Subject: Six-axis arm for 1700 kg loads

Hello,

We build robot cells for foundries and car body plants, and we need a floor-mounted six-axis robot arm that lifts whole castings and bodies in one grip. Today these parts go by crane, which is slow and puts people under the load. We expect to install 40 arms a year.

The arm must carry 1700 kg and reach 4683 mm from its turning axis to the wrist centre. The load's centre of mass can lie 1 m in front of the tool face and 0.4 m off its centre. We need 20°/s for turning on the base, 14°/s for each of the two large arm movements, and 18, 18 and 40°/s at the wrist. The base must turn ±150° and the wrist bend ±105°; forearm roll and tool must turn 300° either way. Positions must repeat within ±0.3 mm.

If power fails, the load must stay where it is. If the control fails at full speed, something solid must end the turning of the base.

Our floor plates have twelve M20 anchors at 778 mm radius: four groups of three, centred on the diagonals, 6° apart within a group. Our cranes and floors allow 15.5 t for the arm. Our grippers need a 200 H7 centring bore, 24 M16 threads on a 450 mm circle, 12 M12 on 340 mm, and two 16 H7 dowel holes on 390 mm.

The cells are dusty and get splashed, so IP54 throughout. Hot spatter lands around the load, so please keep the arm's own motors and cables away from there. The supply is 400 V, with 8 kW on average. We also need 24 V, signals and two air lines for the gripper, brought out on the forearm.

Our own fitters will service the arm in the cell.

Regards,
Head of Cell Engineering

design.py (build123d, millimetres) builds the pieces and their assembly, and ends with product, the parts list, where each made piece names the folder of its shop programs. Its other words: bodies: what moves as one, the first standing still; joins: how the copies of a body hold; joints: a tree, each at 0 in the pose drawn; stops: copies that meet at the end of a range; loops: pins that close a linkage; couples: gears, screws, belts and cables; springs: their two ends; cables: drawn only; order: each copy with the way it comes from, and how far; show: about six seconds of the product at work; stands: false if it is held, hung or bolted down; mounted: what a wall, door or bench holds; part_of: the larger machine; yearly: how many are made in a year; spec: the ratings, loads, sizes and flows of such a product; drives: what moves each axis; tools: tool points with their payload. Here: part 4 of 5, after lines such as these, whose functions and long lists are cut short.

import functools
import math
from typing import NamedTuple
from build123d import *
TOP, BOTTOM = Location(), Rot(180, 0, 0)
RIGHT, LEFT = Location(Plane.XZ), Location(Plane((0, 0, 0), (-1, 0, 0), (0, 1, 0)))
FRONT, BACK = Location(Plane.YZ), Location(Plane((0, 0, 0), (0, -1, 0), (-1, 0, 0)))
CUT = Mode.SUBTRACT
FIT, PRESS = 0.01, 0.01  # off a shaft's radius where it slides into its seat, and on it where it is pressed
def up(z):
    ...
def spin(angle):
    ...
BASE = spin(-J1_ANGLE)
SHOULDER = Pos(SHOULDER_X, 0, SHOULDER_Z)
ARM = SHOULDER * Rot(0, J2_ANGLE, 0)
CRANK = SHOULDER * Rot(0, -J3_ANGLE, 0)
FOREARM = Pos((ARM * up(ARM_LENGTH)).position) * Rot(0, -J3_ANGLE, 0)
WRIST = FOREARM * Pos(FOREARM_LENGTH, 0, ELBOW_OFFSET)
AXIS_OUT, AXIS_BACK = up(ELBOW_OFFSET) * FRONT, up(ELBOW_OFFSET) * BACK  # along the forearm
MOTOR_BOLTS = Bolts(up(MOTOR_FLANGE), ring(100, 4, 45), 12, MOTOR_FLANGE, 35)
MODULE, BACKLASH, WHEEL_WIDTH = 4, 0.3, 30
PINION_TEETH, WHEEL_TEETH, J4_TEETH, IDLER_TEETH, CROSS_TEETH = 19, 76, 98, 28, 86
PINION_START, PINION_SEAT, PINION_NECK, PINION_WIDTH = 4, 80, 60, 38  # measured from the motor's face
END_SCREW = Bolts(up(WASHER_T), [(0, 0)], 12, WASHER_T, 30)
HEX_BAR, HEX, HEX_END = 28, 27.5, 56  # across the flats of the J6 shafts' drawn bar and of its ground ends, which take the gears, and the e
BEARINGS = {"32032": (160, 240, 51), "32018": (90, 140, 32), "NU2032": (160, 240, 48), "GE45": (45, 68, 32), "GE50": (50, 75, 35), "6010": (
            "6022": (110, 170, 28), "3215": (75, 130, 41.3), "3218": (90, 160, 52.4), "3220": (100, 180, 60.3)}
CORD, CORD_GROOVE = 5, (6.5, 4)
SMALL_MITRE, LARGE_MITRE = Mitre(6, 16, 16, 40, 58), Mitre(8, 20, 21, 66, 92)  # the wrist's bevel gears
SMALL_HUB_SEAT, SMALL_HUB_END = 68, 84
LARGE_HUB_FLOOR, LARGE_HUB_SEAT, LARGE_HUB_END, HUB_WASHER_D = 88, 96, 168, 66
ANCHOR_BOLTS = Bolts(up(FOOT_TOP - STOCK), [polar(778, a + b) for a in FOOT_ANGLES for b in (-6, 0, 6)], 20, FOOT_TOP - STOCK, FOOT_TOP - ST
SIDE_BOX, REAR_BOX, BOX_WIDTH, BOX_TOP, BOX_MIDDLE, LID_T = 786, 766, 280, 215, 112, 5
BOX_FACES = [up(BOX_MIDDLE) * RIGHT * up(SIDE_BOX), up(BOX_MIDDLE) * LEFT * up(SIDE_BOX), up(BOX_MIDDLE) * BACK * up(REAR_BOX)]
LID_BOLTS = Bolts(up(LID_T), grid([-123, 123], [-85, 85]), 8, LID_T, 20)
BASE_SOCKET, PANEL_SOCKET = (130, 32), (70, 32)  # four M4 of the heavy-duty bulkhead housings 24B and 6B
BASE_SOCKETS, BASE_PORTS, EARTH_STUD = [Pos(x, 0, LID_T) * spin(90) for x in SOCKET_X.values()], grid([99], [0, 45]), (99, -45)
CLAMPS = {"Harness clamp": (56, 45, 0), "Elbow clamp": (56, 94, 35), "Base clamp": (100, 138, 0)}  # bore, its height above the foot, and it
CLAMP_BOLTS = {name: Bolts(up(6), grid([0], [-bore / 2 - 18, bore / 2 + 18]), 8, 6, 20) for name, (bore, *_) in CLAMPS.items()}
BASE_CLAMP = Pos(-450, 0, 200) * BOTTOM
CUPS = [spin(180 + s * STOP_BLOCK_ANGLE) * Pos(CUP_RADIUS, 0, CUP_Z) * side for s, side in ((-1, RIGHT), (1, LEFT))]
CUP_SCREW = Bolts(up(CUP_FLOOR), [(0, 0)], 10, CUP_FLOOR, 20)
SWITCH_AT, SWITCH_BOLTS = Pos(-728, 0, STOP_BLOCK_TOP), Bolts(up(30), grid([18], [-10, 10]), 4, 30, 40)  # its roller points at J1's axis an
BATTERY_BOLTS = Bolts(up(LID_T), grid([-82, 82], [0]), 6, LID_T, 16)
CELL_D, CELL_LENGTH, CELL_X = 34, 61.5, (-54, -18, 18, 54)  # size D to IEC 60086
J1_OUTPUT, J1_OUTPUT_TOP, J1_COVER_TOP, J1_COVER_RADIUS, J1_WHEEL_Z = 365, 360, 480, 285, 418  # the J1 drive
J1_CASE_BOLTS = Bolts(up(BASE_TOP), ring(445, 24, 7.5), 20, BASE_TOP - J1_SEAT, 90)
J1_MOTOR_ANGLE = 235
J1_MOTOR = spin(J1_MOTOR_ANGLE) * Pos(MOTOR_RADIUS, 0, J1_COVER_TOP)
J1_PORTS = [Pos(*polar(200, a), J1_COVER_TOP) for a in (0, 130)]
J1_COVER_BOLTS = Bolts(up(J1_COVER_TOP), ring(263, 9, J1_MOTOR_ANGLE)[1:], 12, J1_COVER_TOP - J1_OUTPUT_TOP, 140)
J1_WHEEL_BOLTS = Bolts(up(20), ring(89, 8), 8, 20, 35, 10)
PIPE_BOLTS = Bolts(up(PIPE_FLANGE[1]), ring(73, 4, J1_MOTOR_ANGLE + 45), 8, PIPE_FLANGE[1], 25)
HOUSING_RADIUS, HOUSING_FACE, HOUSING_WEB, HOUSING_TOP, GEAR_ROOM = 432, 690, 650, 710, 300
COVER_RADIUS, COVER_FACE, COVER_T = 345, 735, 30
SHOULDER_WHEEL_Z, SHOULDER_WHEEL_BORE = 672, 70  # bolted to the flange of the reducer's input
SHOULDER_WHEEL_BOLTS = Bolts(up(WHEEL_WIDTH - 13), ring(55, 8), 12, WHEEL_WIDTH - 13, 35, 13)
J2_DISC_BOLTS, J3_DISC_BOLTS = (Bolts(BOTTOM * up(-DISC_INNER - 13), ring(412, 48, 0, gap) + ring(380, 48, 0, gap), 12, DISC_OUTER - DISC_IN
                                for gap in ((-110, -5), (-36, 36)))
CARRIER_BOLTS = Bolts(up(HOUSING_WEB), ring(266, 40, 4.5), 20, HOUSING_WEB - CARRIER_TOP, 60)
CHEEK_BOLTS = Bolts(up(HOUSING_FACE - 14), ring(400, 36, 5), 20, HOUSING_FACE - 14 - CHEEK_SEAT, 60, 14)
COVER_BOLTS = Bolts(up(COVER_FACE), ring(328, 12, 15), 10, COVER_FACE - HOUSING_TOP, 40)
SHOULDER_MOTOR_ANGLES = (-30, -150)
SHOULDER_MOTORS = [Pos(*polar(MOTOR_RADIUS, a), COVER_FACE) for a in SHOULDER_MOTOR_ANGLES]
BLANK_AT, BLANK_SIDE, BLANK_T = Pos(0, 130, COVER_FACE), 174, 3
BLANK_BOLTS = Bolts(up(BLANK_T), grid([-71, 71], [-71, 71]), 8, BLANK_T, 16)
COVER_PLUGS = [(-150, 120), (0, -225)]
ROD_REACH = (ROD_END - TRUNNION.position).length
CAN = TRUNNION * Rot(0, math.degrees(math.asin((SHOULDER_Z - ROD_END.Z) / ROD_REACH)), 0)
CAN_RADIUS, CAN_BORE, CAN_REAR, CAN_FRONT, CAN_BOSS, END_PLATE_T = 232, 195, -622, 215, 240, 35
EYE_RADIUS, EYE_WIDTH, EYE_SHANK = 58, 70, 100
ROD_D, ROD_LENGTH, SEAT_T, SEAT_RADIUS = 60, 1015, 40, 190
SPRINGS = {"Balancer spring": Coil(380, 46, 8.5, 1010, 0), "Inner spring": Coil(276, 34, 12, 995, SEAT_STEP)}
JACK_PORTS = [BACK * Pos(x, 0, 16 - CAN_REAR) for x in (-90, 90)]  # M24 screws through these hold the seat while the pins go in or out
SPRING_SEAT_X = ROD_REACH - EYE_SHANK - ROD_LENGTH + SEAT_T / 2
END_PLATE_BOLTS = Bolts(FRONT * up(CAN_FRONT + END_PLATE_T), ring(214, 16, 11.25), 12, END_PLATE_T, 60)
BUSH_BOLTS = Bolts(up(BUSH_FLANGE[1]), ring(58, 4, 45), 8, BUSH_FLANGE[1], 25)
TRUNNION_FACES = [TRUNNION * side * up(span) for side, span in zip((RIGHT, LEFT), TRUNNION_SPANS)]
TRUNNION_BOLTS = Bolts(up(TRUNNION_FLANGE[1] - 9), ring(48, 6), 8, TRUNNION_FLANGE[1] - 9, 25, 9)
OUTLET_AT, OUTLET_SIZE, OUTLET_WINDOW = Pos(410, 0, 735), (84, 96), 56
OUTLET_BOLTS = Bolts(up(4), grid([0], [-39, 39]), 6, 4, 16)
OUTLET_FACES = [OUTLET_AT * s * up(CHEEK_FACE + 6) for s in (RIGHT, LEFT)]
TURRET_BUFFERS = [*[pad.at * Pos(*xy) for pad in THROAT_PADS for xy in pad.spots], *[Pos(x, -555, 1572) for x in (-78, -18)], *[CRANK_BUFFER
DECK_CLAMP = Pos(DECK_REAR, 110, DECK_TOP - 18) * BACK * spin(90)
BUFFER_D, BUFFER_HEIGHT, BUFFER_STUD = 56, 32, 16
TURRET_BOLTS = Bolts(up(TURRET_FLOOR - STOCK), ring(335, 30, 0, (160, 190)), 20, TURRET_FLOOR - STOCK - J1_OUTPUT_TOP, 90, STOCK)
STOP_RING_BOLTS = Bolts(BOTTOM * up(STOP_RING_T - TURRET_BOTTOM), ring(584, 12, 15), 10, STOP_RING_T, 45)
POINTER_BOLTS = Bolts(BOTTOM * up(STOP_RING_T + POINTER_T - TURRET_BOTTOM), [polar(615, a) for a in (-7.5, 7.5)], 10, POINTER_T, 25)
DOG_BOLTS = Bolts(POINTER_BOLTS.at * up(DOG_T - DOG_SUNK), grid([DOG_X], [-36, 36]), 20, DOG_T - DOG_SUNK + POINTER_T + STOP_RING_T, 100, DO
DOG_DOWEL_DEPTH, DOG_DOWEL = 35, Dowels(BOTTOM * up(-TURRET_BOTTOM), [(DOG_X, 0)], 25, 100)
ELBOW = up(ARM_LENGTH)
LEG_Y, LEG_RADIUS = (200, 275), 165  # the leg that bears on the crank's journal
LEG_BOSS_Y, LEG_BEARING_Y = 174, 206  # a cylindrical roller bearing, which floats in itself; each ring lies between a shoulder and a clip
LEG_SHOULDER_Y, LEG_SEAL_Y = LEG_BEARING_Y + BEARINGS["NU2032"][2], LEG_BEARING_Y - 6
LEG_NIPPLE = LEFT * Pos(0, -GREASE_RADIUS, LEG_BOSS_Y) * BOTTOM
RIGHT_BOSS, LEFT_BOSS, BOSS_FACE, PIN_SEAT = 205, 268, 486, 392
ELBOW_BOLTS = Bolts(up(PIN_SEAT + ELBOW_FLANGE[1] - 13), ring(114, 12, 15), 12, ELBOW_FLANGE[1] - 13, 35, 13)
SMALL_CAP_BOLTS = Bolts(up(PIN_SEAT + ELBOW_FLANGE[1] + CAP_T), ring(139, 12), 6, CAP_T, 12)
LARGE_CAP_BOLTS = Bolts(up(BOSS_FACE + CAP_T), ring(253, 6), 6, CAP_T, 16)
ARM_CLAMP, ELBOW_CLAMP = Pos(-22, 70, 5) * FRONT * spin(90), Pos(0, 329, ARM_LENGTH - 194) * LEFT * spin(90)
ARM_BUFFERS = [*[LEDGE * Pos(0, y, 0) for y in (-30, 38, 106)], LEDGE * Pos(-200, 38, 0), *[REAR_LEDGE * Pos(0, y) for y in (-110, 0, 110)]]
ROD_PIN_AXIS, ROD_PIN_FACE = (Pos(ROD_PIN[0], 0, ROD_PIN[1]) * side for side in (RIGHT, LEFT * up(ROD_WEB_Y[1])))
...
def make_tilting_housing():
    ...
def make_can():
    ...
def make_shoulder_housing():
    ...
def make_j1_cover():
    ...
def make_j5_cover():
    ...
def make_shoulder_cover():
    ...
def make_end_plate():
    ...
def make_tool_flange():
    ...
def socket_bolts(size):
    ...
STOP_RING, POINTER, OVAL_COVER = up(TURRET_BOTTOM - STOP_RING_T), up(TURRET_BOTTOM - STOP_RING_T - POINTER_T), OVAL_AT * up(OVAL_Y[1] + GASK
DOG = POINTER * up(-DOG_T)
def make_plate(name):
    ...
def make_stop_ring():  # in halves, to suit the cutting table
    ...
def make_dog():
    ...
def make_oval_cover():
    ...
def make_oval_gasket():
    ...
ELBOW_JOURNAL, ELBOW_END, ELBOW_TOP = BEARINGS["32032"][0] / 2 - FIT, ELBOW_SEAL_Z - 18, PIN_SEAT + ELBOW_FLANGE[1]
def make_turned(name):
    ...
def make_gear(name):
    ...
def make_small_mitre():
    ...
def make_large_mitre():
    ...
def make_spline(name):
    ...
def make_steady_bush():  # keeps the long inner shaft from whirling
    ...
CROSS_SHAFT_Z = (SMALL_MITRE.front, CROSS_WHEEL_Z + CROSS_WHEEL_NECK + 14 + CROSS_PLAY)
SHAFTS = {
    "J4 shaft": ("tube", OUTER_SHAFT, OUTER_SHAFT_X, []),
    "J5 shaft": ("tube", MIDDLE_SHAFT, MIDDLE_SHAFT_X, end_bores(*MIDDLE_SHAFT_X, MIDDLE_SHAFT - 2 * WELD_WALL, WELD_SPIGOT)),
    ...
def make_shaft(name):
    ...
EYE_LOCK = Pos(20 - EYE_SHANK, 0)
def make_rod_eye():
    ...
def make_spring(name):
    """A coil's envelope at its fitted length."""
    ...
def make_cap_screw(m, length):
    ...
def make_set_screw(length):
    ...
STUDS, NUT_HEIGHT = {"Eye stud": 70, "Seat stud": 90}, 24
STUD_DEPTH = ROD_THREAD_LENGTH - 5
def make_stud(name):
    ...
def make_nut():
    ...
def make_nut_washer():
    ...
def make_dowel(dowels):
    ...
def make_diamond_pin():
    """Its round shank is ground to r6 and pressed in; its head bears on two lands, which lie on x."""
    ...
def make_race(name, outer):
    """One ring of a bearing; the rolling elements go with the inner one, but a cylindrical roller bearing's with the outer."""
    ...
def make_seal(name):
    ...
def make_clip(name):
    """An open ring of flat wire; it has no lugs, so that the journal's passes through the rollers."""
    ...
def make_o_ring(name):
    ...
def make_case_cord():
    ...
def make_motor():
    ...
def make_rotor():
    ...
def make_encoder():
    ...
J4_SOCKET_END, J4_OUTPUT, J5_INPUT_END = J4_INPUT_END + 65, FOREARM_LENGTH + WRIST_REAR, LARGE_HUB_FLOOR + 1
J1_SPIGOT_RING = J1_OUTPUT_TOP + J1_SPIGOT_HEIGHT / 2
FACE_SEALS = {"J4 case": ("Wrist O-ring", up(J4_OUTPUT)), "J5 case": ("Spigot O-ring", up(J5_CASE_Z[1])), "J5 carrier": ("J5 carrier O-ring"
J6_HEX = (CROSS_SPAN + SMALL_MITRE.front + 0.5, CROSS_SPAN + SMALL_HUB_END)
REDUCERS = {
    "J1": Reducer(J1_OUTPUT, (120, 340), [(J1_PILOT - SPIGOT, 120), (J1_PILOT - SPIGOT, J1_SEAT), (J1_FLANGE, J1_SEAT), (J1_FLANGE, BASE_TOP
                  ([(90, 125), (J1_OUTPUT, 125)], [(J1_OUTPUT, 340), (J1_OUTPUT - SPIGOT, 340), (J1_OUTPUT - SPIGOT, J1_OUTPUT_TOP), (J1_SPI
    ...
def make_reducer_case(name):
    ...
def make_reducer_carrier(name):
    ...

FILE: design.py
def make_reducer_input(name):
    reducer = REDUCERS[name]
    with BuildPart() as part:
        turn(reducer.shaft)
        if name == "J5":
            cut_spline(MIDDLE_SHAFT, J5_INPUT_END, LARGE_HUB_END - 0.5)
        if name == "J6":
            slab(hexagon(HEX), TOP, *J6_HEX)
        if name == "J4":
            slab(spline_socket(OUTER_SHAFT), TOP, J4_INPUT_END - 1, J4_SOCKET_END, CUT)
        else:
            drill(reducer.shaft_holes)
    return part.part


def make_buffer():
    return turned([(0, -BUFFER_STUD), (5, -BUFFER_STUD), (5, 0), (BUFFER_D / 2, 0), (BUFFER_D / 2 - 2, BUFFER_HEIGHT, 5), (0, BUFFER_HEIGHT)])


def make_plug(m):
    with BuildPart() as part:
        turn([(0, -12), (m / 2, -12), (m / 2, 0), (m / 2 + 2.5, 0), (m / 2 + 2.5, 4), (0, 4)])
        slab(hexagon(m / 2), TOP, -2, 4, CUT)
    return part.part


def make_nipple():
    with BuildPart() as part:
        turn([(0, -5.5), (3, -5.5), (3, 3), (2.2, 3), (2.2, 5.5), (3.25, 7.5), (2, 10.5), (0, 10.5)])
        slab(hexagon(7), TOP, 0, 3)
    return part.part


def make_earth_stud():
    with BuildPart() as part:
        turn(eased(tube(0, 5, -25, 30), 1, 2))
        slab(hexagon(17), TOP, 0, 8)
    return part.part


def clamp_eye(name):
    """The frame of a clamp's bore, with z along the cables."""
    _, height, slope = CLAMPS[name]
    return up(height) * Rot(0, 90 - slope, 0)


def make_clamp(name):
    bore, height, _ = CLAMPS[name]
    with BuildPart() as part:
        slab(centred(24, bore + 56, 4), TOP, 0, 6)
        slab(centred(16, 30, 4), TOP, 6, height - bore / 4)
        slab(bore / 2 + 6, clamp_eye(name), -12, 12)
        slab(bore / 2, clamp_eye(name), -30, 30, CUT)
        drill(CLAMP_BOLTS[name].clear())
    return part.part


def make_air_port():
    with BuildPart() as part:
        turn([(3, -9), (6, -9), (6, 0), (8, 0), (8, 24), (3, 24)])
        slab(hexagon(19), TOP, 0, 8)
        slab(3, TOP, 0, 8, CUT)
    return part.part


def make_socket(size):
    length = size[0]
    with BuildPart() as part:
        slab(centred(length + 10, 43, 4), TOP, 0, 4)
        slab(centred(length - 10, 43, 6), TOP, 4, 28)
        slab(centred(length - 19, 34, 3), TOP, -18, 0)
        slab(centred(length - 20, 33, 3), TOP, 16, 28, CUT)
        slab(box((16 - length / 2, 24 - length / 2), (0, 20)), TOP, 15, 24)  # the key
        drill(socket_bolts(size).clear())
    return part.part


def make_round_socket():
    with BuildPart() as part:
        slab(centred(*(s + 10 for s in ROUND_SOCKET), 4), TOP, 0, 4)
        turn([(0, -18), (14, -18), (14, 2), (17, 2), (17, 30), (13, 30), (13, 18), (0, 18)])
        slab(box((-2, 2), (10, 15)), TOP, 17, 27)  # the key
        drill(socket_bolts(ROUND_SOCKET).clear())
    return part.part


def make_outlet():
    with BuildPart() as part:
        slab(centred(*OUTLET_SIZE, 12), TOP, 0, 4)
        slab(centred(70, 60, 14), TOP, 4, 34)
        slab(23, TOP, 0, 34, CUT)
        drill(OUTLET_BOLTS.clear())
    return part.part


def make_limit_switch():
    with BuildPart() as part:
        slab(box((-28, 28), (-15, 15), 3), TOP, 0, 30)
        slab(4, up(15) * FRONT, 27, 42)
        slab(5.5, Pos(42.5, 0), 11.5, 18.5)  # the roller
        slab(6, up(15) * BACK, 27, 42)  # the plug
        drill(SWITCH_BOLTS.clear())
    return part.part


def make_grommet():
    r = GLAND_D / 2
    return turned([(r - 5, -3), (r + 3, -3), (r + 3, 0), (r, 0), (r, PANEL_T), (r + 5, PANEL_T), (r + 2, PANEL_T + 8), (r - 5, PANEL_T + 8)])


CELL_AT = [Pos(x, 0, -CELL_D / 2 - 0.1) * RIGHT * up(-CELL_LENGTH / 2) for x in CELL_X]


def make_battery_case():
    with BuildPart() as part:
        slab(centred(180, 74, 6), TOP, -40, 0)
        add([block(CELL_D / 2 + 0.1, at, 0, CELL_LENGTH) for at in CELL_AT] + [block(centred(CELL_D + 0.2, CELL_LENGTH), Pos(x, 0), -CELL_D / 2 - 0.1, 0) for x in CELL_X], mode=CUT)
        drill(BATTERY_BOLTS.threads())
    return part.part


def make_cell():
    return turned([(0, 0), (CELL_D / 2, 0), (CELL_D / 2, CELL_LENGTH - 1.5), (4.5, CELL_LENGTH - 1.5), (4.5, CELL_LENGTH), (0, CELL_LENGTH)])


# ---------------------------------------------------------------- where each copy stands, and what it moves with
def meshed(teeth, angle, other_teeth, toward):
    """The angle of a gear that lies in the direction toward from one that stands at angle."""
    return toward + 180 - (angle - toward) * teeth / other_teeth + 180 / other_teeth


DRIVE = {"J2": SHOULDER * RIGHT, "J3": SHOULDER * LEFT}
ELBOW_SIDES = [ARM * ELBOW * side for side in (RIGHT, LEFT)]
LINK_PINS = [("crank", CRANK * LINK_PIN_AT), ("forearm", FOREARM * LINK_PIN_AT)]
TAIL_END, ALONG = FOREARM * AXIS_BACK, FOREARM * AXIS_OUT
ROD_EYE = CAN * Pos(ROD_REACH, 0, 0) * RIGHT
ROD = CAN * FRONT * up(ROD_REACH - EYE_SHANK - ROD_LENGTH)
IDLER_TURN = meshed(J4_TEETH, 0, IDLER_TEETH, IDLER_ANGLE)
IDLER_TO_MOTOR = math.degrees(math.atan2(WRIST_MOTOR_XY["J4"][1] - IDLER_XY[1], WRIST_MOTOR_XY["J4"][0] - IDLER_XY[0]))
IDLER = TAIL_END * Pos(*IDLER_XY)
# name: the body that carries it, its face, the turn of its plugs, the angle of its pinion
MOTORS = {"J1": ("turret", Pos(J1_MOTOR.position), J1_MOTOR_ANGLE - 180, meshed(WHEEL_TEETH, 0, PINION_TEETH, J1_MOTOR_ANGLE)),
          **{f"{j} {k}": ("turret", DRIVE[j] * m, 0, meshed(WHEEL_TEETH, 0, PINION_TEETH, a)) for j in DRIVE for k, m, a in zip("AB", SHOULDER_MOTORS, SHOULDER_MOTOR_ANGLES)},
          "J4": ("forearm", TAIL_END * Pos(*WRIST_MOTOR_XY["J4"], MOTOR_PAD), WRIST_MOTOR_TURNS["J4"], meshed(IDLER_TEETH, IDLER_TURN, PINION_TEETH, IDLER_TO_MOTOR)),
          "J6": ("forearm", TAIL_END * Pos(*WRIST_MOTOR_XY["J6"], MOTOR_PAD), WRIST_MOTOR_TURNS["J6"], meshed(WHEEL_TEETH, 180, PINION_TEETH, J6_MOTOR_ANGLE)),
          "J5": ("forearm", TAIL_END * Pos(*WRIST_MOTOR_XY["J5"], MOTOR_PAD), WRIST_MOTOR_TURNS["J5"], meshed(WHEEL_TEETH, 0, PINION_TEETH, J5_MOTOR_ANGLE))}
STATORS = [(body, at * spin(plugs)) for body, at, plugs, _ in MOTORS.values()]
ROTORS = [(f"{name} rotor", at * spin(angle)) for name, (_, at, _, angle) in MOTORS.items()]
SMALL_HALF_PITCH = 180 / SMALL_MITRE.teeth
CROSS_TURN = meshed(CROSS_TEETH, SMALL_HALF_PITCH, CROSS_TEETH, 180)
SMALL_MITRES = [("J6 shaft", WRIST * BACK * spin(180)), ("first cross shaft", WRIST * CROSS_AXES[0] * spin(SMALL_HALF_PITCH)), ("second cross shaft", WRIST * CROSS_AXES[1] * spin(CROSS_TURN)),
                ("J6 input", WRIST * Pos(CROSS_SPAN, 0, 0) * FRONT * spin(180 - CROSS_TURN + SMALL_HALF_PITCH))]
LARGE_MITRES = [("J5 shaft", WRIST * BACK), ("J5 input", WRIST * RIGHT * spin(180 + 180 / LARGE_MITRE.teeth))]
CROSS_WHEELS = [(body, at * up(CROSS_WHEEL_Z)) for body, at in SMALL_MITRES[1:3]]
J6_WHEEL = TAIL_END * spin(180) * up(J6_WHEEL_Z)
SHOULDER_WHEELS = [(f"{j} input", at * up(SHOULDER_WHEEL_Z)) for j, at in DRIVE.items()]
WASHERS = [*[(b, at * BOTTOM * up(PINION_SEAT)) for b, at in ROTORS], *[(b, at * up(SMALL_MITRE.front) * BOTTOM) for b, at in SMALL_MITRES],
           *[(b, at * up(CROSS_SHAFT_Z[1])) for b, at in SMALL_MITRES[1:3]], ("J6 shaft", TAIL_END * up(-INNER_SHAFT_X[0]))]
HUB_WASHER = [(b, at * up(LARGE_HUB_FLOOR) * BOTTOM) for b, at in LARGE_MITRES[1:]]
CARTRIDGES = [("tilt", WRIST * a * up(CARTRIDGE_SEAT)) for a in CROSS_AXES]
QUILL, PANEL = WRIST * BACK * up(-QUILL_SEAT), FOREARM * PANEL_AT
BOXES = [BASE * f for f in BOX_FACES]
SHOULDERS = [("turret", at) for at in DRIVE.values()]
BLANKS = [(b, at * BLANK_AT) for b, at in SHOULDERS]
HATCH, SUNK_RING = FOREARM * HATCH_AT, up(-CORD_GROOVE[1] / 2)
CLAMP_PLACES = {"Base clamp": [("base", BASE * BASE_CLAMP)], "Harness clamp": [("turret", DECK_CLAMP), ("lower arm", ARM * ARM_CLAMP), ("forearm", FOREARM * FOREARM_CLAMP)],
                "Elbow clamp": [("lower arm", ARM * ELBOW_CLAMP)]}

# the plugs by which each gear room is filled and drained
GREASE_PLUGS = {**{j: [("turret", at * Pos(*xy, COVER_FACE)) for xy in COVER_PLUGS] for j, at in DRIVE.items()}, "J1": [("turret", at) for at in J1_PORTS],
                "wrist gear case": [("forearm", FOREARM * at) for at in GEAR_CASE_PORTS], "J4": [("forearm", FOREARM * at) for at in DRUM_PORTS],
                "J5": [("tilt", WRIST * RIGHT * up(J5_COVER_TOP)), *[("wrist", WRIST * at) for at in WRIST_PORTS]],
                "cross wheels": [("tilt", WRIST * OVAL_COVER * at) for at in OVAL_PORTS], "J6": [("tilt", WRIST * at) for at in TILT_PORTS]}
# name: for each seal its body, its place, and the piece that it is pressed into; a seal's open side and lip look down its frame
# The outer pivot seals and the link seals are the relief of the five greased pivots: they face away from their bearings, so the lips lift at about 0.5 bar
# and let air and old grease out on the far side of the rollers from the nipple, while dirt and water press them shut.
SEAL_SETS = {
    "Pipe seal": [("J1 input", up(J1_WHEEL_Z + WHEEL_WIDTH - 12), "J1 wheel-1")],
    "Pivot seal": [("lower arm", ARM * LEFT * up(LEG_Y[1]) * BOTTOM, "Lower arm-1"), *[("forearm", at * up(ELBOW_BOSS_FACE) * BOTTOM, "Forearm-1") for at in ELBOW_SIDES]],
    "Inner pivot seal": [("lower arm", ARM * LEFT * up(LEG_SEAL_Y) * BOTTOM, "Lower arm-1"), *[("forearm", at * up(ELBOW_SEAL_Z) * BOTTOM, "Forearm-1") for at in ELBOW_SIDES]],
    "Link seal": [("link", at * side * up(LINK_WIDTH / 2) * BOTTOM, "Link-1") for _, at in LINK_PINS for side in (RIGHT, LEFT)],
    "J4 wheel seal": [("forearm", TAIL_END * up(J4_WHEEL_Z + 14) * BOTTOM, "Forearm-1")],
    "J4 seal": [("forearm", ALONG * up(FOREARM_FRONT - 14), "Forearm-1")],
    "Trunnion seal": [("wrist", WRIST * LEFT * up(WRIST_LEFT - 12), "Wrist body-1")],
}


def face_seal(body, at, part):
    return [(body, at * FACE_SEALS[part][1] * SUNK_RING)]


def tube_ends(name):
    rear, front = SHAFTS[name][2]
    return [(name, ALONG * up(rear) * BOTTOM * spin(180)), (name, ALONG * up(front))]


# name: size, and for each its place, the body and seat of the inner ring, those of the outer ring
BEARING_SETS = {
    "Leg bearing": ("NU2032", [(ARM * LEFT * up(LEG_BEARING_Y), "crank", "Crank-1", "lower arm", "Lower arm-1")]),
    "Elbow bearing": ("32032", [(at * up(ELBOW_BEARING_Z), "lower arm", None, "forearm", "Forearm-1") for at in ELBOW_SIDES]),
    "Link bearing": ("32018", [(at * side * up(LINK_SHOULDER), body, None, "link", "Link-1") for body, at in LINK_PINS for side in (RIGHT, LEFT)]),
    "Trunnion bearing": ("GE45", [(CAN * side * up(CAN_BOSS - BEARINGS["GE45"][2]), "turret", None, "can", "Balancer can-1") for side in (RIGHT, LEFT)]),
    "Eye bearing": ("GE50", [(ROD_EYE * up(-BEARINGS["GE50"][2] / 2), "lower arm", None, "rod", "Rod eye-1")]),
    "Idler bearing": ("6010", [(IDLER * up(IDLER_Z + z), "forearm", None, "idler", "Idler-1") for z in (0, IDLER_LENGTH - 16)]),
    "J4 wheel bearing": ("3220", [(TAIL_END * up(J4_BEARING_Z), "J4 shaft", "J4 wheel-1", "forearm", None)]),
    "J5 wheel bearing": ("3215", [(TAIL_END * up(J5_WHEEL_Z), "J5 shaft", "J5 wheel-1", "J4 shaft", "J4 wheel-1")]),
    "End bearing": ("6012", [(TAIL_END * up(END_BEARING_Z), "J6 shaft", "J6 wheel-1", "forearm", None)]),
    "J6 wheel bearing": ("6010", [(TAIL_END * up(J6_WHEEL_Z), "J6 shaft", "J6 wheel-1", "J5 shaft", "J5 wheel-1")]),
    "Quill bearing": ("3218", [(WRIST * BACK * up(LARGE_HUB_SEAT), "J5 shaft", "Large mitre gear-1", "wrist", "Bevel quill-1")]),
    "Mitre bearing": ("6010", [(at * up(SMALL_HUB_SEAT), body, f"Small mitre gear-{k + 1}", *outer) for k, ((body, at), outer) in
                               enumerate(zip(SMALL_MITRES, [("J5 shaft", "Large mitre gear-1"), ("tilt", "Cross cartridge-1"), ("tilt", "Cross cartridge-2")]))]),
    "Cross bearing": ("6010", [(at, body, f"Cross wheel-{k + 1}", "tilt", f"Cross cartridge-{k + 1}") for k, (body, at) in enumerate(CROSS_WHEELS)]),
    "J5 support bearing": ("6022", [(WRIST * LEFT * up(WRIST_LEFT - 41), "tilt", "Cross cartridge-1", "wrist", "Wrist body-1")]),
}
# name: the set, and the bodies and frames that it is used on
SCREWS = {
    "Anchor screw": (ANCHOR_BOLTS, [("base", BASE)]),
    "Lid screw": (LID_BOLTS, [("base", at) for at in BOXES]),
    "Battery case screw": (BATTERY_BOLTS, [("base", BOXES[1])]),
    "Base socket screw": (socket_bolts(BASE_SOCKET), [("base", BOXES[2] * s) for s in BASE_SOCKETS]),
    "J1 case screw": (J1_CASE_BOLTS, [("base", BASE)]),
    "J1 wheel screw": (J1_WHEEL_BOLTS, [("J1 input", up(J1_WHEEL_Z))]),
    "J1 cover screw": (J1_COVER_BOLTS, [("turret", TOP)]),
    "Pipe screw": (PIPE_BOLTS, [("turret", up(J1_COVER_TOP))]),
    "Stop ring screw": (STOP_RING_BOLTS, [("turret", TOP)]),
    "Pointer screw": (POINTER_BOLTS, [("turret", TOP)]),
    "Dog screw": (DOG_BOLTS, [("turret", TOP)]),
    "Cup screw": (CUP_SCREW, [("base", BASE * at) for at in CUPS]),
    "Limit switch screw": (SWITCH_BOLTS, [("base", BASE * SWITCH_AT)]),
    "Turret screw": (TURRET_BOLTS, [("turret", TOP)]),
    "Outlet screw": (OUTLET_BOLTS, [("turret", f) for f in OUTLET_FACES]),
    "Motor screw": (MOTOR_BOLTS, STATORS),
    "Shaft end screw": (END_SCREW, WASHERS),
    "Hub screw": (END_SCREW, HUB_WASHER),
    "Shoulder wheel screw": (SHOULDER_WHEEL_BOLTS, SHOULDER_WHEELS),
    "Arm disc screw": (J2_DISC_BOLTS, [("lower arm", ARM * RIGHT)]),
    "Crank disc screw": (J3_DISC_BOLTS, [("crank", CRANK * LEFT)]),
    "Carrier screw": (CARRIER_BOLTS, SHOULDERS),
    "Cheek screw": (CHEEK_BOLTS, SHOULDERS),
    "Cover screw": (COVER_BOLTS, SHOULDERS),
    "Blank plate screw": (BLANK_BOLTS, BLANKS),
    "End plate screw": (END_PLATE_BOLTS, [("can", CAN)]),
    "Bush screw": (BUSH_BOLTS, [("can", CAN * FRONT * up(CAN_FRONT + END_PLATE_T))]),
    "Trunnion screw": (TRUNNION_BOLTS, [("turret", f) for f in TRUNNION_FACES]),
    "Keeper screw": (KEEPER_BOLTS, [("lower arm", ARM * ROD_PIN_FACE)]),
    "Rod pin screw": (ROD_PIN_SCREW, [("lower arm", ARM * ROD_PIN_FACE)]),
    "Elbow pin screw": (ELBOW_BOLTS, [("lower arm", at) for at in ELBOW_SIDES]),
    "Small cap screw": (SMALL_CAP_BOLTS, [("lower arm", ELBOW_SIDES[0])]),
    "Large cap screw": (LARGE_CAP_BOLTS, [("lower arm", ELBOW_SIDES[1])]),
    "Link pin screw": (LINK_BOLTS, [(b, at * LEFT * up(seat)) for (b, at), seat in zip(LINK_PINS, (LOWER_PIN_SEAT, UPPER_PIN_SEAT))]),
    "Sleeve screw": (SLEEVE_SCREW, [(b, at * RIGHT) for b, at in LINK_PINS]),
    "Counterweight screw": (WEIGHT_BOLTS, [("crank", CRANK)]),
    "Right ballast screw": (BALLAST_BOLTS[0], [("crank", CRANK)]),
    "Left ballast screw": (BALLAST_BOLTS[1], [("crank", CRANK)]),
    "Tail screw": (TAIL_BOLTS, [("forearm", FOREARM)]),
    "Truss screw": (TRUSS_BOLTS, [("forearm", FOREARM)]),
    "Gear case screw": (GEAR_CASE_BOLTS, [("forearm", FOREARM)]),
    "Panel screw": (PANEL_BOLTS, [("forearm", PANEL)]),
    "Panel socket screw": (socket_bolts(PANEL_SOCKET), [("forearm", PANEL * s) for s in PANEL_SOCKETS]),
    "Round socket screw": (socket_bolts(ROUND_SOCKET), [("forearm", PANEL * ROUND_SOCKET_AT)]),
    "Hatch screw": (HATCH_BOLTS, [("forearm", HATCH)]),
    "J4 carrier screw": (J4_CARRIER_BOLTS, [("forearm", FOREARM)]),
    "Wrist screw": (WRIST_BOLTS, [("wrist", WRIST)]),
    "Quill screw": (QUILL_BOLTS, [("wrist", QUILL)]),
    "J5 carrier screw": (J5_CARRIER_BOLTS, [("wrist", WRIST)]),
    "J5 case screw": (J5_CASE_BOLTS, [("tilt", WRIST)]),
    "J5 cover screw": (J5_COVER_BOLTS, [("tilt", WRIST)]),
    "Cartridge screw": (CARTRIDGE_BOLTS, CARTRIDGES),
    "Oval cover screw": (OVAL_BOLTS, [("tilt", WRIST)]),
    "J6 case screw": (J6_CASE_BOLTS, [("tilt", WRIST)]),
    "Flange screw": (FLANGE_BOLTS, [("flange", WRIST)]),
    **{f"{name} screw": (CLAMP_BOLTS[name], uses) for name, uses in CLAMP_PLACES.items()},
}
PLACES = {
    "Base": [("base", BASE)], "Box lid": [("base", BOXES[0])], "Battery lid": [("base", BOXES[1])], "Connector plate": [("base", BOXES[2])],
    "Power socket": [("base", BOXES[2] * s) for s in BASE_SOCKETS[::2]], "Signal socket": [("base", BOXES[2] * BASE_SOCKETS[1])], "Earth stud": [("base", BOXES[2] * Pos(*EARTH_STUD, LID_T))],
    "Battery case": [("base", BOXES[1])], "Cell": [("base", BOXES[1] * at) for at in CELL_AT],
    "J1 reducer case": [("base", BASE)], "J1 reducer carrier": [("turret", TOP)], "J1 reducer input": [("J1 input", TOP)],
    "J1 wheel": [("J1 input", up(J1_WHEEL_Z))], "J1 gear cover": [("turret", TOP)], "Cable pipe": [("turret", up(J1_COVER_TOP))],
    "Turret": [("turret", TOP)], "Stop ring": [("turret", spin(a) * STOP_RING) for a in (0, 180)], "J1 pointer": [("turret", POINTER)], "J1 dog": [("turret", DOG)], "Cable outlet": [("turret", f) for f in OUTLET_FACES],
    "Dog dowel": [("turret", DOG_DOWEL.at * Pos(*xy, -DOG_DOWEL_DEPTH)) for xy in DOG_DOWEL.spots], "Crush cup": [("base", BASE * at) for at in CUPS], "Limit switch": [("base", BASE * SWITCH_AT)],
    "Buffer": [("turret", at) for at in TURRET_BUFFERS] + [("lower arm", ARM * at) for at in ARM_BUFFERS] + [("crank", CRANK * at) for at in WEIGHT_BUFFERS],
    "Motor": STATORS, "Encoder": STATORS, "Rotor": ROTORS, "Pinion": ROTORS[:-1], "Long pinion": ROTORS[-1:], "Shaft washer": WASHERS, "Hub washer": HUB_WASHER,
    "Shoulder reducer case": [("lower arm", ARM * RIGHT), ("crank", CRANK * LEFT)], "Shoulder reducer carrier": SHOULDERS, "Shoulder reducer input": [(f"{j} input", at) for j, at in DRIVE.items()],
    "Shoulder housing": SHOULDERS, "Shoulder wheel": SHOULDER_WHEELS, "Shoulder cover": SHOULDERS, "Blank plate": BLANKS[:1], "Left blank plate": BLANKS[1:],
    "Cover O-ring": [(b, at * up(HOUSING_TOP) * SUNK_RING) for b, at in SHOULDERS], "Motor O-ring": [(b, at * BOTTOM * SUNK_RING) for b, at in STATORS] + [(b, at * SUNK_RING) for b, at in BLANKS],
    "Spigot O-ring": [("turret", up(J1_SPIGOT_RING)), *face_seal("tilt", WRIST * RIGHT, "J5 case")], "Wrist O-ring": face_seal("wrist", ALONG, "J4 case"),
    "J5 carrier O-ring": face_seal("wrist", WRIST * RIGHT, "J5 carrier"), "J6 O-ring": face_seal("tilt", WRIST * FRONT, "J6 case"), "Shaft O-ring": [(b, at * SUNK_RING) for b, at in WASHERS[-1:]],
    "Gear case cord": [("forearm", FOREARM * GEAR_CASE_GROOVE.at * up(GEAR_CASE_GROOVE.floor / 2))], "Oval gasket": [("tilt", WRIST * OVAL_COVER * up(-(GASKET_GAP + GASKET_T) / 2))],
    "Grease plug": [place for places in GREASE_PLUGS.values() for place in places], "Jack plug": [("can", CAN * at) for at in JACK_PORTS],
    "Grease nipple": [("lower arm", ARM * LEG_NIPPLE), *[("forearm", FOREARM * at) for at in ELBOW_NIPPLES], *[("link", LINK * at) for at in LINK_NIPPLES]],
    "Journal clip": [("crank", CRANK * RIGHT * up(-LEG_BEARING_Y))], "Bore clip": [("lower arm", ARM * LEFT * up(LEG_SHOULDER_Y))],
    "Lower arm": [("lower arm", ARM)], "Crank": [("crank", CRANK)], "Counterweight": [("crank", CRANK)], "Right ballast": [("crank", CRANK)], "Left ballast": [("crank", CRANK)],
    "Balancer can": [("can", CAN)], "End plate": [("can", CAN)], "Guide bush": [("can", CAN * FRONT * up(CAN_FRONT + END_PLATE_T))],
    **{name: [("can", CAN * FRONT * up(SPRING_SEAT_X + coil.lift))] for name, coil in SPRINGS.items()},
    "Balancer rod": [("rod", ROD)], "Rod eye": [("rod", ROD_EYE)], "Spring seat": [("rod", ROD * up(SEAT_T / 2))],
    "Eye stud": [("rod", ROD * up(ROD_LENGTH + STUDS["Eye stud"] - STUD_DEPTH))], "Seat stud": [("rod", ROD * BOTTOM * up(STUDS["Seat stud"] - STUD_DEPTH))],
    "Eye set screw": [("rod", ROD_EYE * EYE_LOCK * up(EYE_WIDTH / 2))], "Seat washer": [("rod", ROD * BOTTOM * up(SEAT_T / 2))], "Seat nut": [("rod", ROD * BOTTOM * up(SEAT_T / 2 + 4))],
    "Outer trunnion pin": [("turret", TRUNNION_FACES[0])], "Inner trunnion pin": [("turret", TRUNNION_FACES[1])], "Rod pin": [("lower arm", ARM * ROD_PIN_FACE)], "Keeper plate": [("lower arm", ARM * ROD_PIN_FACE)],
    "Elbow pin": [("lower arm", at) for at in ELBOW_SIDES], "Elbow shim": [("lower arm", at * up(PIN_SEAT)) for at in ELBOW_SIDES],
    "Small elbow cap": [("lower arm", ELBOW_SIDES[0] * up(ELBOW_TOP))], "Large elbow cap": [("lower arm", ELBOW_SIDES[1] * up(BOSS_FACE))],
    "Link": [("link", LINK)], "Lower link pin": [("crank", LINK_PINS[0][1] * LEFT)], "Upper link pin": [("forearm", LINK_PINS[1][1] * LEFT)],
    "Link sleeve": [(b, at * RIGHT) for b, at in LINK_PINS], "Link spacer": [(b, at * LEFT) for b, at in LINK_PINS],
    "Forearm": [("forearm", FOREARM)], "Forearm tail": [("forearm", FOREARM)], "Wrist gear case": [("forearm", FOREARM)], "Forearm hatch": [("forearm", HATCH)],
    "Tail dowel": [("forearm", FOREARM * TAIL_DOWELS.places()[0])], "Tail diamond pin": [("forearm", FOREARM * TAIL_DOWELS.places()[1] * spin(DIAMOND_TURN))],
    "Gear case dowel": [("forearm", FOREARM * at) for at in GEAR_CASE_DOWEL.places()],
    "Forearm panel": [("forearm", PANEL)], "Panel socket": [("forearm", PANEL * s) for s in PANEL_SOCKETS], "Air port": [("forearm", PANEL * Pos(*xy, PANEL_T)) for xy in PANEL_PORTS] + [("base", BOXES[2] * Pos(*xy, LID_T)) for xy in BASE_PORTS],
    "Grommet": [("forearm", PANEL * Pos(*PANEL_GLAND))], "Round socket": [("forearm", PANEL * ROUND_SOCKET_AT)], **CLAMP_PLACES,
    "Idler pin": [("forearm", IDLER)], "Idler": [("idler", IDLER * up(IDLER_Z) * spin(IDLER_TURN))],
    "J4 wheel": [("J4 shaft", TAIL_END * up(J4_WHEEL_Z))], "J5 wheel": [("J5 shaft", TAIL_END * up(J5_WHEEL_Z))], "J6 wheel": [("J6 shaft", J6_WHEEL)],
    "J4 shaft": [("J4 shaft", ALONG)], "J5 shaft": [("J5 shaft", ALONG)], "J6 shaft": [("J6 shaft", ALONG)], "Steady bush": [("J6 shaft", ALONG * up(850))],
    "J4 spline": tube_ends("J4 shaft"), "J5 spline": tube_ends("J5 shaft"),
    "J4 reducer case": [("wrist", ALONG)], "J4 reducer carrier": [("forearm", ALONG)], "J4 reducer input": [("J4 shaft", ALONG)],
    "Wrist body": [("wrist", WRIST)], "Bevel quill": [("wrist", QUILL)], "Large mitre gear": LARGE_MITRES, "Small mitre gear": SMALL_MITRES,
    "J5 reducer case": [("tilt", WRIST * RIGHT)], "J5 reducer carrier": [("wrist", WRIST * RIGHT)], "J5 reducer input": LARGE_MITRES[1:],
    "Tilting housing": [("tilt", WRIST)], "J5 cover": [("tilt", WRIST)], "Oval cover": [("tilt", WRIST * OVAL_COVER)],
    "Cross cartridge": CARTRIDGES, "Cross shaft": SMALL_MITRES[1:3], "Cross wheel": CROSS_WHEELS,
    "J6 reducer case": [("tilt", WRIST * FRONT)], "J6 reducer carrier": [("flange", WRIST * FRONT)], "J6 reducer input": [("J6 input", SMALL_MITRES[3][1] * up(-CROSS_SPAN))], "Tool flange": [("flange", WRIST)],
    **{name: [(body, at) for body, at, _ in seals] for name, seals in SEAL_SETS.items()},
    **{f"{name} inner ring": [(b[1], b[0]) for b in sets] for name, (_, sets) in BEARING_SETS.items()},
    **{f"{name} outer ring": [(b[3], b[0]) for b in sets] for name, (_, sets) in BEARING_SETS.items()},
    **{name: [(body, at * p) for body, at in uses for p in bolts.places()] for name, (bolts, uses) in SCREWS.items()},
}


def placed(name, piece):
    return [Part(piece.wrapped.Moved(at.wrapped)) for _, at in PLACES[name]]


def screws(name):
    bolts = SCREWS[name][0]
    return placed(name, make_cap_screw(bolts.m, bolts.length))


def rings(name, outer):
    return placed(f"{name} {'outer' if outer else 'inner'} ring", make_race(BEARING_SETS[name][0], outer))


if __name__ == "__main__":
    assembly = Compound(children=[
        *placed("Base", make_base()),  # Base
        *placed("Box lid", make_plate("Box lid")),  # Box lid
        *placed("Battery lid", make_plate("Battery lid")),  # Battery lid
        *placed("Connector plate", make_plate("Connector plate")),  # Connector plate
        *placed("Power socket", make_socket(BASE_SOCKET)),  # Power socket
        *placed("Signal socket", make_socket(BASE_SOCKET)),  # Signal socket
        *placed("Earth stud", make_earth_stud()),  # Earth stud
        *placed("Base clamp", make_clamp("Base clamp")),  # Base clamp
        *placed("Harness clamp", make_clamp("Harness clamp")),  # Harness clamp
        *placed("Elbow clamp", make_clamp("Elbow clamp")),  # Elbow clamp
        *placed("Battery case", make_battery_case()),  # Battery case
        *placed("Cell", make_cell()),  # Cell
        *placed("J1 reducer case", make_reducer_case("J1")),  # J1 reducer case
        *placed("J1 reducer carrier", make_reducer_carrier("J1")),  # J1 reducer carrier
        *placed("J1 reducer input", make_reducer_input("J1")),  # J1 reducer input
        *placed("J1 wheel", make_gear("J1 wheel")),  # J1 wheel
        *placed("Pipe seal", make_seal("Pipe seal")),  # Pipe seal
        *placed("J1 gear cover", make_j1_cover()),  # J1 gear cover

        *placed("Cable pipe", make_turned("Cable pipe")),  # Cable pipe
        *placed("Turret", make_turret()),  # Turret
        *placed("Stop ring", make_stop_ring()),  # Stop ring
        *placed("J1 pointer", make_plate("J1 pointer")),  # J1 pointer
        *placed("J1 dog", make_dog()),  # J1 dog
        *placed("Dog dowel", make_dowel(DOG_DOWEL._replace(d=DOG_DOWEL.d + 2 * PRESS))),  # Dog dowel
        *placed("Crush cup", make_turned("Crush cup")),  # Crush cup
        *placed("Limit switch", make_limit_switch()),  # Limit switch
        *placed("Cable outlet", make_outlet()),  # Cable outlet
        *placed("Buffer", make_buffer()),  # Buffer
        *placed("Motor", make_motor()),  # Motor
        *placed("Encoder", make_encoder()),  # Encoder
        *placed("Rotor", make_rotor()),  # Rotor
        *placed("Pinion", make_gear("Pinion")),  # Pinion
        *placed("Long pinion", make_gear("Long pinion")),  # Long pinion
        *placed("Shaft washer", make_turned("Shaft washer")),  # Shaft washer
        *placed("Hub washer", make_turned("Hub washer")),  # Hub washer
        *placed("Shoulder reducer case", make_reducer_case("Shoulder")),  # Shoulder reducer case
        *placed("Shoulder reducer carrier", make_reducer_carrier("Shoulder")),  # Shoulder reducer carrier
        *placed("Shoulder reducer input", make_reducer_input("Shoulder")),  # Shoulder reducer input
        *placed("Shoulder housing", make_shoulder_housing()),  # Shoulder housing
        *placed("Shoulder wheel", make_gear("Shoulder wheel")),  # Shoulder wheel
        *placed("Shoulder cover", make_shoulder_cover()),  # Shoulder cover
        *placed("Cover O-ring", make_o_ring("Cover O-ring")),  # Cover O-ring
        *placed("Motor O-ring", make_o_ring("Motor O-ring")),  # Motor O-ring
        *placed("Spigot O-ring", make_o_ring("Spigot O-ring")),  # Spigot O-ring
        *placed("Wrist O-ring", make_o_ring("Wrist O-ring")),  # Wrist O-ring
        *placed("J5 carrier O-ring", make_o_ring("J5 carrier O-ring")),  # J5 carrier O-ring
        *placed("J6 O-ring", make_o_ring("J6 O-ring")),  # J6 O-ring
        *placed("Shaft O-ring", make_o_ring("Shaft O-ring")),  # Shaft O-ring
        *placed("Blank plate", make_plate("Blank plate")),  # Blank plate
        *placed("Left blank plate", make_plate("Blank plate")),  # Left blank plate
        *placed("Grease plug", make_plug(12)),  # Grease plug
        *placed("Jack plug", make_plug(24)),  # Jack plug
        *placed("Grease nipple", make_nipple()),  # Grease nipple
        *placed("Lower arm", make_lower_arm()),  # Lower arm
        *placed("Crank", make_crank()),  # Crank
        *placed("Counterweight", make_counterweight()),  # Counterweight
        *placed("Right ballast", make_right_ballast()),  # Right ballast
        *placed("Left ballast", make_left_ballast()),  # Left ballast
        *placed("Journal clip", make_clip("Journal clip")),  # Journal clip
        *placed("Bore clip", make_clip("Bore clip")),  # Bore clip
        *placed("Pivot seal", make_seal("Pivot seal")),  # Pivot seal
        *placed("Inner pivot seal", make_seal("Inner pivot seal")),  # Inner pivot seal
        *placed("Link seal", make_seal("Link seal")),  # Link seal
        *placed("J4 wheel seal", make_seal("J4 wheel seal")),  # J4 wheel seal
        *placed("Balancer can", make_can()),  # Balancer can
        *placed("End plate", make_end_plate()),  # End plate
        *placed("Guide bush", make_turned("Guide bush")),  # Guide bush
        *placed("Balancer spring", make_spring("Balancer spring")),  # Balancer spring
        *placed("Inner spring", make_spring("Inner spring")),  # Inner spring
        *placed("Balancer rod", make_shaft("Balancer rod")),  # Balancer rod
        *placed("Rod eye", make_rod_eye()),  # Rod eye
        *placed("Spring seat", make_turned("Spring seat")),  # Spring seat
        *placed("Eye stud", make_stud("Eye stud")),  # Eye stud
        *placed("Seat stud", make_stud("Seat stud")),  # Seat stud
        *placed("Eye set screw", make_set_screw(20)),  # Eye set screw
        *placed("Seat washer", make_nut_washer()),  # Seat washer
        *placed("Seat nut", make_nut()),  # Seat nut
        *placed("Outer trunnion pin", make_turned("Outer trunnion pin")),  # Outer trunnion pin
        *placed("Inner trunnion pin", make_turned("Inner trunnion pin")),  # Inner trunnion pin
        *placed("Rod pin", make_turned("Rod pin")),  # Rod pin
        *placed("Keeper plate", make_plate("Keeper plate")),  # Keeper plate
        *placed("Elbow pin", make_turned("Elbow pin")),  # Elbow pin
        *placed("Elbow shim", make_plate("Elbow shim")),  # Elbow shim
        *placed("Small elbow cap", make_plate("Small elbow cap")),  # Small elbow cap
        *placed("Large elbow cap", make_plate("Large elbow cap")),  # Large elbow cap
        *placed("Link", make_link()),  # Link
        *placed("Lower link pin", make_turned("Lower link pin")),  # Lower link pin
        *placed("Upper link pin", make_turned("Upper link pin")),  # Upper link pin
        *placed("Link sleeve", make_turned("Link sleeve")),  # Link sleeve
        *placed("Link spacer", make_turned("Link spacer")),  # Link spacer
        *placed("Forearm", make_forearm()),  # Forearm
        *placed("Forearm tail", make_tail()),  # Forearm tail
        *placed("Wrist gear case", make_gear_case()),  # Wrist gear case
        *placed("Gear case cord", make_case_cord()),  # Gear case cord
        *placed("Tail dowel", make_dowel(TAIL_DOWELS)),  # Tail dowel
        *placed("Tail diamond pin", make_diamond_pin()),  # Tail diamond pin
        *placed("Gear case dowel", make_dowel(GEAR_CASE_DOWEL)),  # Gear case dowel
        *placed("Forearm hatch", make_plate("Forearm hatch")),  # Forearm hatch
        *placed("Forearm panel", make_plate("Forearm panel")),  # Forearm panel
        *placed("Panel socket", make_socket(PANEL_SOCKET)),  # Panel socket
        *placed("Round socket", make_round_socket()),  # Round socket
        *placed("Air port", make_air_port()),  # Air port
        *placed("Grommet", make_grommet()),  # Grommet
        *placed("Idler pin", make_turned("Idler pin")),  # Idler pin
        *placed("Idler", make_gear("Idler")),  # Idler
        *placed("J4 wheel", make_gear("J4 wheel")),  # J4 wheel
        *placed("J5 wheel", make_gear("J5 wheel")),  # J5 wheel
        *placed("J6 wheel", make_gear("J6 wheel")),  # J6 wheel
        *placed("J4 shaft", make_shaft("J4 shaft")),  # J4 shaft
        *placed("J5 shaft", make_shaft("J5 shaft")),  # J5 shaft
        *placed("J6 shaft", make_shaft("J6 shaft")),  # J6 shaft
        *placed("Steady bush", make_steady_bush()),  # Steady bush
        *placed("J4 spline", make_spline("J4 spline")),  # J4 spline
        *placed("J5 spline", make_spline("J5 spline")),  # J5 spline
        *placed("J4 reducer case", make_reducer_case("J4")),  # J4 reducer case
        *placed("J4 reducer carrier", make_reducer_carrier("J4")),  # J4 reducer carrier
        *placed("J4 reducer input", make_reducer_input("J4")),  # J4 reducer input
        *placed("J4 seal", make_seal("J4 seal")),  # J4 seal
        *placed("Wrist body", make_wrist_body()),  # Wrist body
        *placed("Bevel quill", make_turned("Bevel quill")),  # Bevel quill
        *placed("Large mitre gear", make_large_mitre()),  # Large mitre gear
        *placed("Small mitre gear", make_small_mitre()),  # Small mitre gear
        *placed("Trunnion seal", make_seal("Trunnion seal")),  # Trunnion seal
        *placed("J5 reducer case", make_reducer_case("J5")),  # J5 reducer case
        *placed("J5 reducer carrier", make_reducer_carrier("J5")),  # J5 reducer carrier
        *placed("J5 reducer input", make_reducer_input("J5")),  # J5 reducer input
        *placed("Tilting housing", make_tilting_housing()),  # Tilting housing
        *placed("J5 cover", make_j5_cover()),  # J5 cover
        *placed("Oval cover", make_oval_cover()),  # Oval cover
        *placed("Oval gasket", make_oval_gasket()),  # Oval gasket
        *placed("Cross cartridge", make_turned("Cross cartridge")),  # Cross cartridge
        *placed("Cross shaft", make_shaft("Cross shaft")),  # Cross shaft
        *placed("Cross wheel", make_gear("Cross wheel")),  # Cross wheel
        *placed("J6 reducer case", make_reducer_case("J6")),  # J6 reducer case
        *placed("J6 reducer carrier", make_reducer_carrier("J6")),  # J6 reducer carrier
        *placed("J6 reducer input", make_reducer_input("J6")),  # J6 reducer input
        *placed("Tool flange", make_tool_flange()),  # Tool flange
        *rings("Leg bearing", outer=False),  # Leg bearing inner ring
        *rings("Elbow bearing", outer=False),  # Elbow bearing inner ring
        *rings("Link bearing", outer=False),  # Link bearing inner ring
        *rings("Trunnion bearing", outer=False),  # Trunnion bearing inner ring
        *rings("Eye bearing", outer=False),  # Eye bearing inner ring
        *rings("Idler bearing", outer=False),  # Idler bearing inner ring
        *rings("J4 wheel bearing", outer=False),  # J4 wheel bearing inner ring
        *rings("J5 wheel bearing", outer=False),  # J5 wheel bearing inner ring
        *rings("J6 wheel bearing", outer=False),  # J6 wheel bearing inner ring
        *rings("End bearing", outer=False),  # End bearing inner ring
        *rings("Quill bearing", outer=False),  # Quill bearing inner ring
        *rings("Mitre bearing", outer=False),  # Mitre bearing inner ring
        *rings("Cross bearing", outer=False),  # Cross bearing inner ring
        *rings("J5 support bearing", outer=False),  # J5 support bearing inner ring
        *rings("Leg bearing", outer=True),  # Leg bearing outer ring
        *rings("Elbow bearing", outer=True),  # Elbow bearing outer ring
        *rings("Link bearing", outer=True),  # Link bearing outer ring
        *rings("Trunnion bearing", outer=True),  # Trunnion bearing outer ring
        *rings("Eye bearing", outer=True),  # Eye bearing outer ring
        *rings("Idler bearing", outer=True),  # Idler bearing outer ring
        *rings("J4 wheel bearing", outer=True),  # J4 wheel bearing outer ring
        *rings("J5 wheel bearing", outer=True),  # J5 wheel bearing outer ring
        *rings("J6 wheel bearing", outer=True),  # J6 wheel bearing outer ring
        *rings("End bearing", outer=True),  # End bearing outer ring
        *rings("Quill bearing", outer=True),  # Quill bearing outer ring
        *rings("Mitre bearing", outer=True),  # Mitre bearing outer ring
        *rings("Cross bearing", outer=True),  # Cross bearing outer ring
        *rings("J5 support bearing", outer=True),  # J5 support bearing outer ring
        *screws("Anchor screw"),  # Anchor screw
        *screws("Lid screw"),  # Lid screw
        *screws("Battery case screw"),  # Battery case screw
        *screws("Base socket screw"),  # Base socket screw
        *screws("J1 case screw"),  # J1 case screw
        *screws("J1 wheel screw"),  # J1 wheel screw
        *screws("J1 cover screw"),  # J1 cover screw
        *screws("Pipe screw"),  # Pipe screw
        *screws("Stop ring screw"),  # Stop ring screw
        *screws("Pointer screw"),  # Pointer screw
        *screws("Dog screw"),  # Dog screw
        *screws("Cup screw"),  # Cup screw
        *screws("Limit switch screw"),  # Limit switch screw
        *screws("Turret screw"),  # Turret screw
        *screws("Outlet screw"),  # Outlet screw
        *screws("Motor screw"),  # Motor screw
        *screws("Shaft end screw"),  # Shaft end screw
        *screws("Hub screw"),  # Hub screw
        *screws("Shoulder wheel screw"),  # Shoulder wheel screw
        *screws("Arm disc screw"),  # Arm disc screw
        *screws("Crank disc screw"),  # Crank disc screw
        *screws("Carrier screw"),  # Carrier screw
        *screws("Cheek screw"),  # Cheek screw
        *screws("Cover screw"),  # Cover screw
        *screws("Blank plate screw"),  # Blank plate screw
        *screws("End plate screw"),  # End plate screw
        *screws("Bush screw"),  # Bush screw
        *screws("Trunnion screw"),  # Trunnion screw
        *screws("Keeper screw"),  # Keeper screw
        *screws("Rod pin screw"),  # Rod pin screw
        *screws("Elbow pin screw"),  # Elbow pin screw
        *screws("Small cap screw"),  # Small cap screw
        *screws("Large cap screw"),  # Large cap screw
        *screws("Link pin screw"),  # Link pin screw
        *screws("Sleeve screw"),  # Sleeve screw
        *screws("Counterweight screw"),  # Counterweight screw
        *screws("Right ballast screw"),  # Right ballast screw
        *screws("Left ballast screw"),  # Left ballast screw
        *screws("Tail screw"),  # Tail screw
        *screws("Truss screw"),  # Truss screw
        *screws("Gear case screw"),  # Gear case screw
        *screws("Panel screw"),  # Panel screw
        *screws("Panel socket screw"),  # Panel socket screw
        *screws("Round socket screw"),  # Round socket screw
        *screws("Hatch screw"),  # Hatch screw
        *screws("J4 carrier screw"),  # J4 carrier screw
        *screws("Wrist screw"),  # Wrist screw
        *screws("Quill screw"),  # Quill screw
        *screws("J5 carrier screw"),  # J5 carrier screw
        *screws("J5 case screw"),  # J5 case screw
        *screws("J5 cover screw"),  # J5 cover screw
        *screws("Cartridge screw"),  # Cartridge screw
        *screws("Oval cover screw"),  # Oval cover screw
        *screws("J6 case screw"),  # J6 case screw
        *screws("Flange screw"),  # Flange screw
        *screws("Base clamp screw"),  # Base clamp screw
        *screws("Harness clamp screw"),  # Harness clamp screw
        *screws("Elbow clamp screw"),  # Elbow clamp screw
    ])


def copies(name, *numbers):
    return [f"{name}-{k}" for k in numbers or range(1, len(PLACES[name]) + 1)]


def point(at):
    return [round(v, 3) for v in at.position]


def way(at, sign=1):
    return [round(sign * v, 6) for v in at.z_axis.direction]


def put(name, *numbers, travel=150, sign=1, at=None, too=()):
    """A step: these copies come in along their own axis, or that of at; too names the other parts of a unit."""
    names = [c for n in (name, *too) for c in copies(n, *numbers)]
    return {"put": names, "from": way(at or PLACES[name][(numbers or (1,))[0] - 1][1], sign), "travel": travel}


def moves(*steps):
    return [[round(length * v, 2) for v in at.z_axis.direction] for at, length in steps]


def screw_in(name, use=None):
    """A step for a set of screws, at one of its uses or at all."""
    bolts, n = SCREWS[name][0], len(SCREWS[name][0].spots)
    return put(name, *(range((use - 1) * n + 1, use * n + 1) if use else ()), travel=bolts.length + 5)


def screw_from(name, *sides):
    """Steps for screws that face a wall: each is brought in sideways, along the z of the frame that it lies farthest toward."""
    places, bolts = [at for _, at in PLACES[name]], SCREWS[name][0]
    side_of = [max(sides, key=lambda side: (side.inverse() * at).position.Z) for at in places]
    return [{"put": [c for c, s in zip(copies(name), side_of) if s is side], "path": moves((places[0], bolts.length + bolts.sunk + 4), (side, 1500))} for side in sides]


def press_bearing(name, k=1, sign=1):
    return put(f"{name} inner ring", k, too=[f"{name} outer ring"], sign=sign, travel=90)


def reducer_step(name, k=1, **how):
    return put(f"{name} reducer case", k, too=[f"{name} reducer carrier", f"{name} reducer input"], **how)


def group(name, steps, at=None, travel=300, sign=1, **how):
    return [{"group": name, "steps": steps}, {"put": [f"@{name}"], **({} if "path" in how else {"from": way(at, sign), "travel": travel}), **how}]


def end_screw(k):
    return [put("Shaft washer", k, travel=40), screw_in("Shaft end screw", k)]


def each(name, body=None, **how):
    """A step for each copy, or for each on that body."""
    return [put(name, k + 1, **how) for k, (on, _) in enumerate(PLACES[name]) if body in (None, on)]


def plugs(room):
    rooms = [name for name, places in GREASE_PLUGS.items() for _ in places]
    return [put("Grease plug", k + 1, travel=20) for k, name in enumerate(rooms) if name == room]


def fit_motor(k, **how):
    gear = put("Pinion", k, sign=-1) if k < len(MOTORS) else put("Long pinion", sign=-1)
    return [*group(f"motor {k}", [put("Motor", k, too=["Rotor", "Encoder"]), put("Motor O-ring", k), gear, *end_screw(k)], STATORS[k - 1][1], 160, **how), screw_in("Motor screw", k)]


def shoulder_unit(k):
    """A reducer and its housing, whose spigot guides them in the cheek."""
    n = len(CARRIER_BOLTS.spots)
    return reducer_step("Shoulder", k)["put"] + copies("Shoulder housing", k) + copies("Carrier screw")[(k - 1) * n:k * n]


def shoulder_steps(k, joint, blank):
    return [put("Shoulder wheel", k), screw_in("Shoulder wheel screw", k), put("Cover O-ring", k), put("Shoulder cover", k), screw_in("Cover screw", k),
            put("Motor O-ring", len(MOTORS) + k), put(blank), screw_in("Blank plate screw", k), *plugs(joint), *fit_motor(2 * k), *fit_motor(2 * k + 1), put("Cable outlet", k), screw_in("Outlet screw", k)]


def cross_steps(k):
    steps = [put("Cross cartridge", k), press_bearing("Mitre bearing", k + 1, -1), press_bearing("Cross bearing", k), put("Small mitre gear", k + 1, sign=-1), put("Cross shaft", k, travel=400), *end_screw(9 + k)]
    return [*group(f"cross drive {k}", steps, CARTRIDGES[k - 1][1], 450), screw_in("Cartridge screw", k)]


def drive_tube(joint, travel):
    """A tube with its splined ends welded on, pushed in from behind."""
    return group(f"{joint} drive tube", [put(f"{joint} shaft"), *each(f"{joint} spline")], TAIL_END, travel)


def link_eye(k):
    return [press_bearing("Link bearing", 2 * k - 1), put("Link spacer", k), press_bearing("Link bearing", 2 * k), put("Link seal", 2 * k - 1, sign=-1), put("Link seal", 2 * k, sign=-1)]


WRIST_STEPS = [
    put("Wrist body"), press_bearing("J5 support bearing"), put("Trunnion seal"), put("Tilting housing", at=WRIST * FRONT, travel=700),
    *group("bevel quill", [put("Bevel quill"), press_bearing("Quill bearing", sign=-1), put("Large mitre gear", 1, sign=-1), press_bearing("Mitre bearing", 1, -1),
                           *group("inner shaft", [put("J6 shaft"), put("Steady bush", travel=1700), put("Small mitre gear", 1, sign=-1), *end_screw(9)], ALONG, 3300)], QUILL, 600),
    screw_in("Quill screw"),
    *group("J5 reducer", [reducer_step("J5"), put("J5 carrier O-ring"), put("Large mitre gear", 2, sign=-1), put("Hub washer", travel=40), screw_in("Hub screw")], WRIST * RIGHT),
    *screw_from("J5 carrier screw", WRIST, WRIST * BOTTOM),
    put("Spigot O-ring", 2), put("J5 cover", at=WRIST * RIGHT), screw_in("J5 cover screw"), screw_in("J5 case screw"), *plugs("J5"), *cross_steps(1), *cross_steps(2),
    put("Cross wheel", 1), *end_screw(13), put("Cross wheel", 2), *end_screw(14), put("Oval gasket"), put("Oval cover"), screw_in("Oval cover screw"), *plugs("cross wheels"),
    *group("J6 reducer", [reducer_step("J6"), put("J6 O-ring"), put("Small mitre gear", 4, sign=-1), *end_screw(12)], WRIST * FRONT), screw_in("J6 case screw"), *plugs("J6"),
    put("Tool flange", at=WRIST * FRONT), screw_in("Flange screw")]
FOREARM_STEPS = [
    put("Forearm"), *[{"put": names, "path": moves((ALONG, out), (FOREARM, -300))} for names, out in ((copies("Harness clamp", 3), 60), (copies("Harness clamp screw", 5, 6), 100))],
    *[{"put": copies("Grease nipple", k), "path": moves((FOREARM * at, 100), (ALONG, 400))} for k, at in enumerate(ELBOW_NIPPLES, 2)],
    *each("Inner pivot seal", "forearm", sign=-1), press_bearing("Elbow bearing", 1), press_bearing("Elbow bearing", 2), *each("Pivot seal", "forearm", sign=-1),
    put("J4 wheel seal", sign=-1), put("Tail dowel"), put("Tail diamond pin"), put("Gear case dowel"),
    reducer_step("J4", travel=300), screw_in("J4 carrier screw"), put("J4 seal"), put("Wrist O-ring"), *plugs("J4"), *drive_tube("J4", 2500),
    *group("J4 wheel", [put("J4 wheel"), press_bearing("J4 wheel bearing", sign=-1), press_bearing("J5 wheel bearing")], TAIL_END, 150),
    *group("wrist", WRIST_STEPS, ALONG, 2900), *screw_from("Wrist screw", *(WRIST * side for side in (TOP, BOTTOM, RIGHT, LEFT))),
    *drive_tube("J5", 3200), put("J5 wheel", travel=200), press_bearing("J6 wheel bearing"), put("J6 wheel"), put("Shaft O-ring", travel=60), *end_screw(15), press_bearing("End bearing"),
    put("Idler pin"), *group("idler", [put("Idler"), press_bearing("Idler bearing", 1, -1), press_bearing("Idler bearing", 2)], IDLER),
    put("Forearm tail", at=TAIL_END, travel=700), screw_in("Truss screw"),
    *[{"put": copies("Tail screw")[k::2], "path": moves((TAIL_END, TAIL_BOLTS.length + 4), (FOREARM, TAIL_Z[1] + 22 - z), (RIGHT, 900))} for k, (_, z) in enumerate(TAIL_BOLTS.spots[:2])],
    *group("gear case", [put("Wrist gear case"), put("Gear case cord")], path=moves((TAIL_END, 260), (FOREARM, 700))), screw_in("Gear case screw"), *plugs("wrist gear case"),
    *fit_motor(6), *fit_motor(7, path=moves((TAIL_END, 104), (FOREARM, 700))), *fit_motor(8),
    *group("panel", [put("Forearm panel"), put("Panel socket"), screw_in("Panel socket screw"), put("Round socket"), screw_in("Round socket screw"), put("Air port", 1, 2), put("Grommet")], PANEL),
    screw_in("Panel screw"), put("Forearm hatch"), screw_in("Hatch screw")]
# Eye and seat nut are tightened on the bench. The eye is lined up with the trunnions, and the end plate is closed under a press.
# Two long screws in the jack ports then push the springs' seat until the eye lines up with its pin; plugs take their place.
BALANCER_STEPS = [
    put("Balancer can"), press_bearing("Trunnion bearing", 1), press_bearing("Trunnion bearing", 2),
    *group("spring pack", [put("Balancer rod"), put("Eye stud"), put("Rod eye", at=ROD), put("Eye set screw", travel=40), press_bearing("Eye bearing"), put("Seat stud"),
                           *group("end plate", [put("End plate", at=ROD), put("Guide bush"), screw_in("Bush screw")], ROD, 1000, -1),
                           *[put(name, travel=1200, sign=-1) for name in SPRINGS], put("Spring seat", sign=-1), put("Seat washer"), put("Seat nut")], ROD, 900),
    screw_in("End plate screw")]
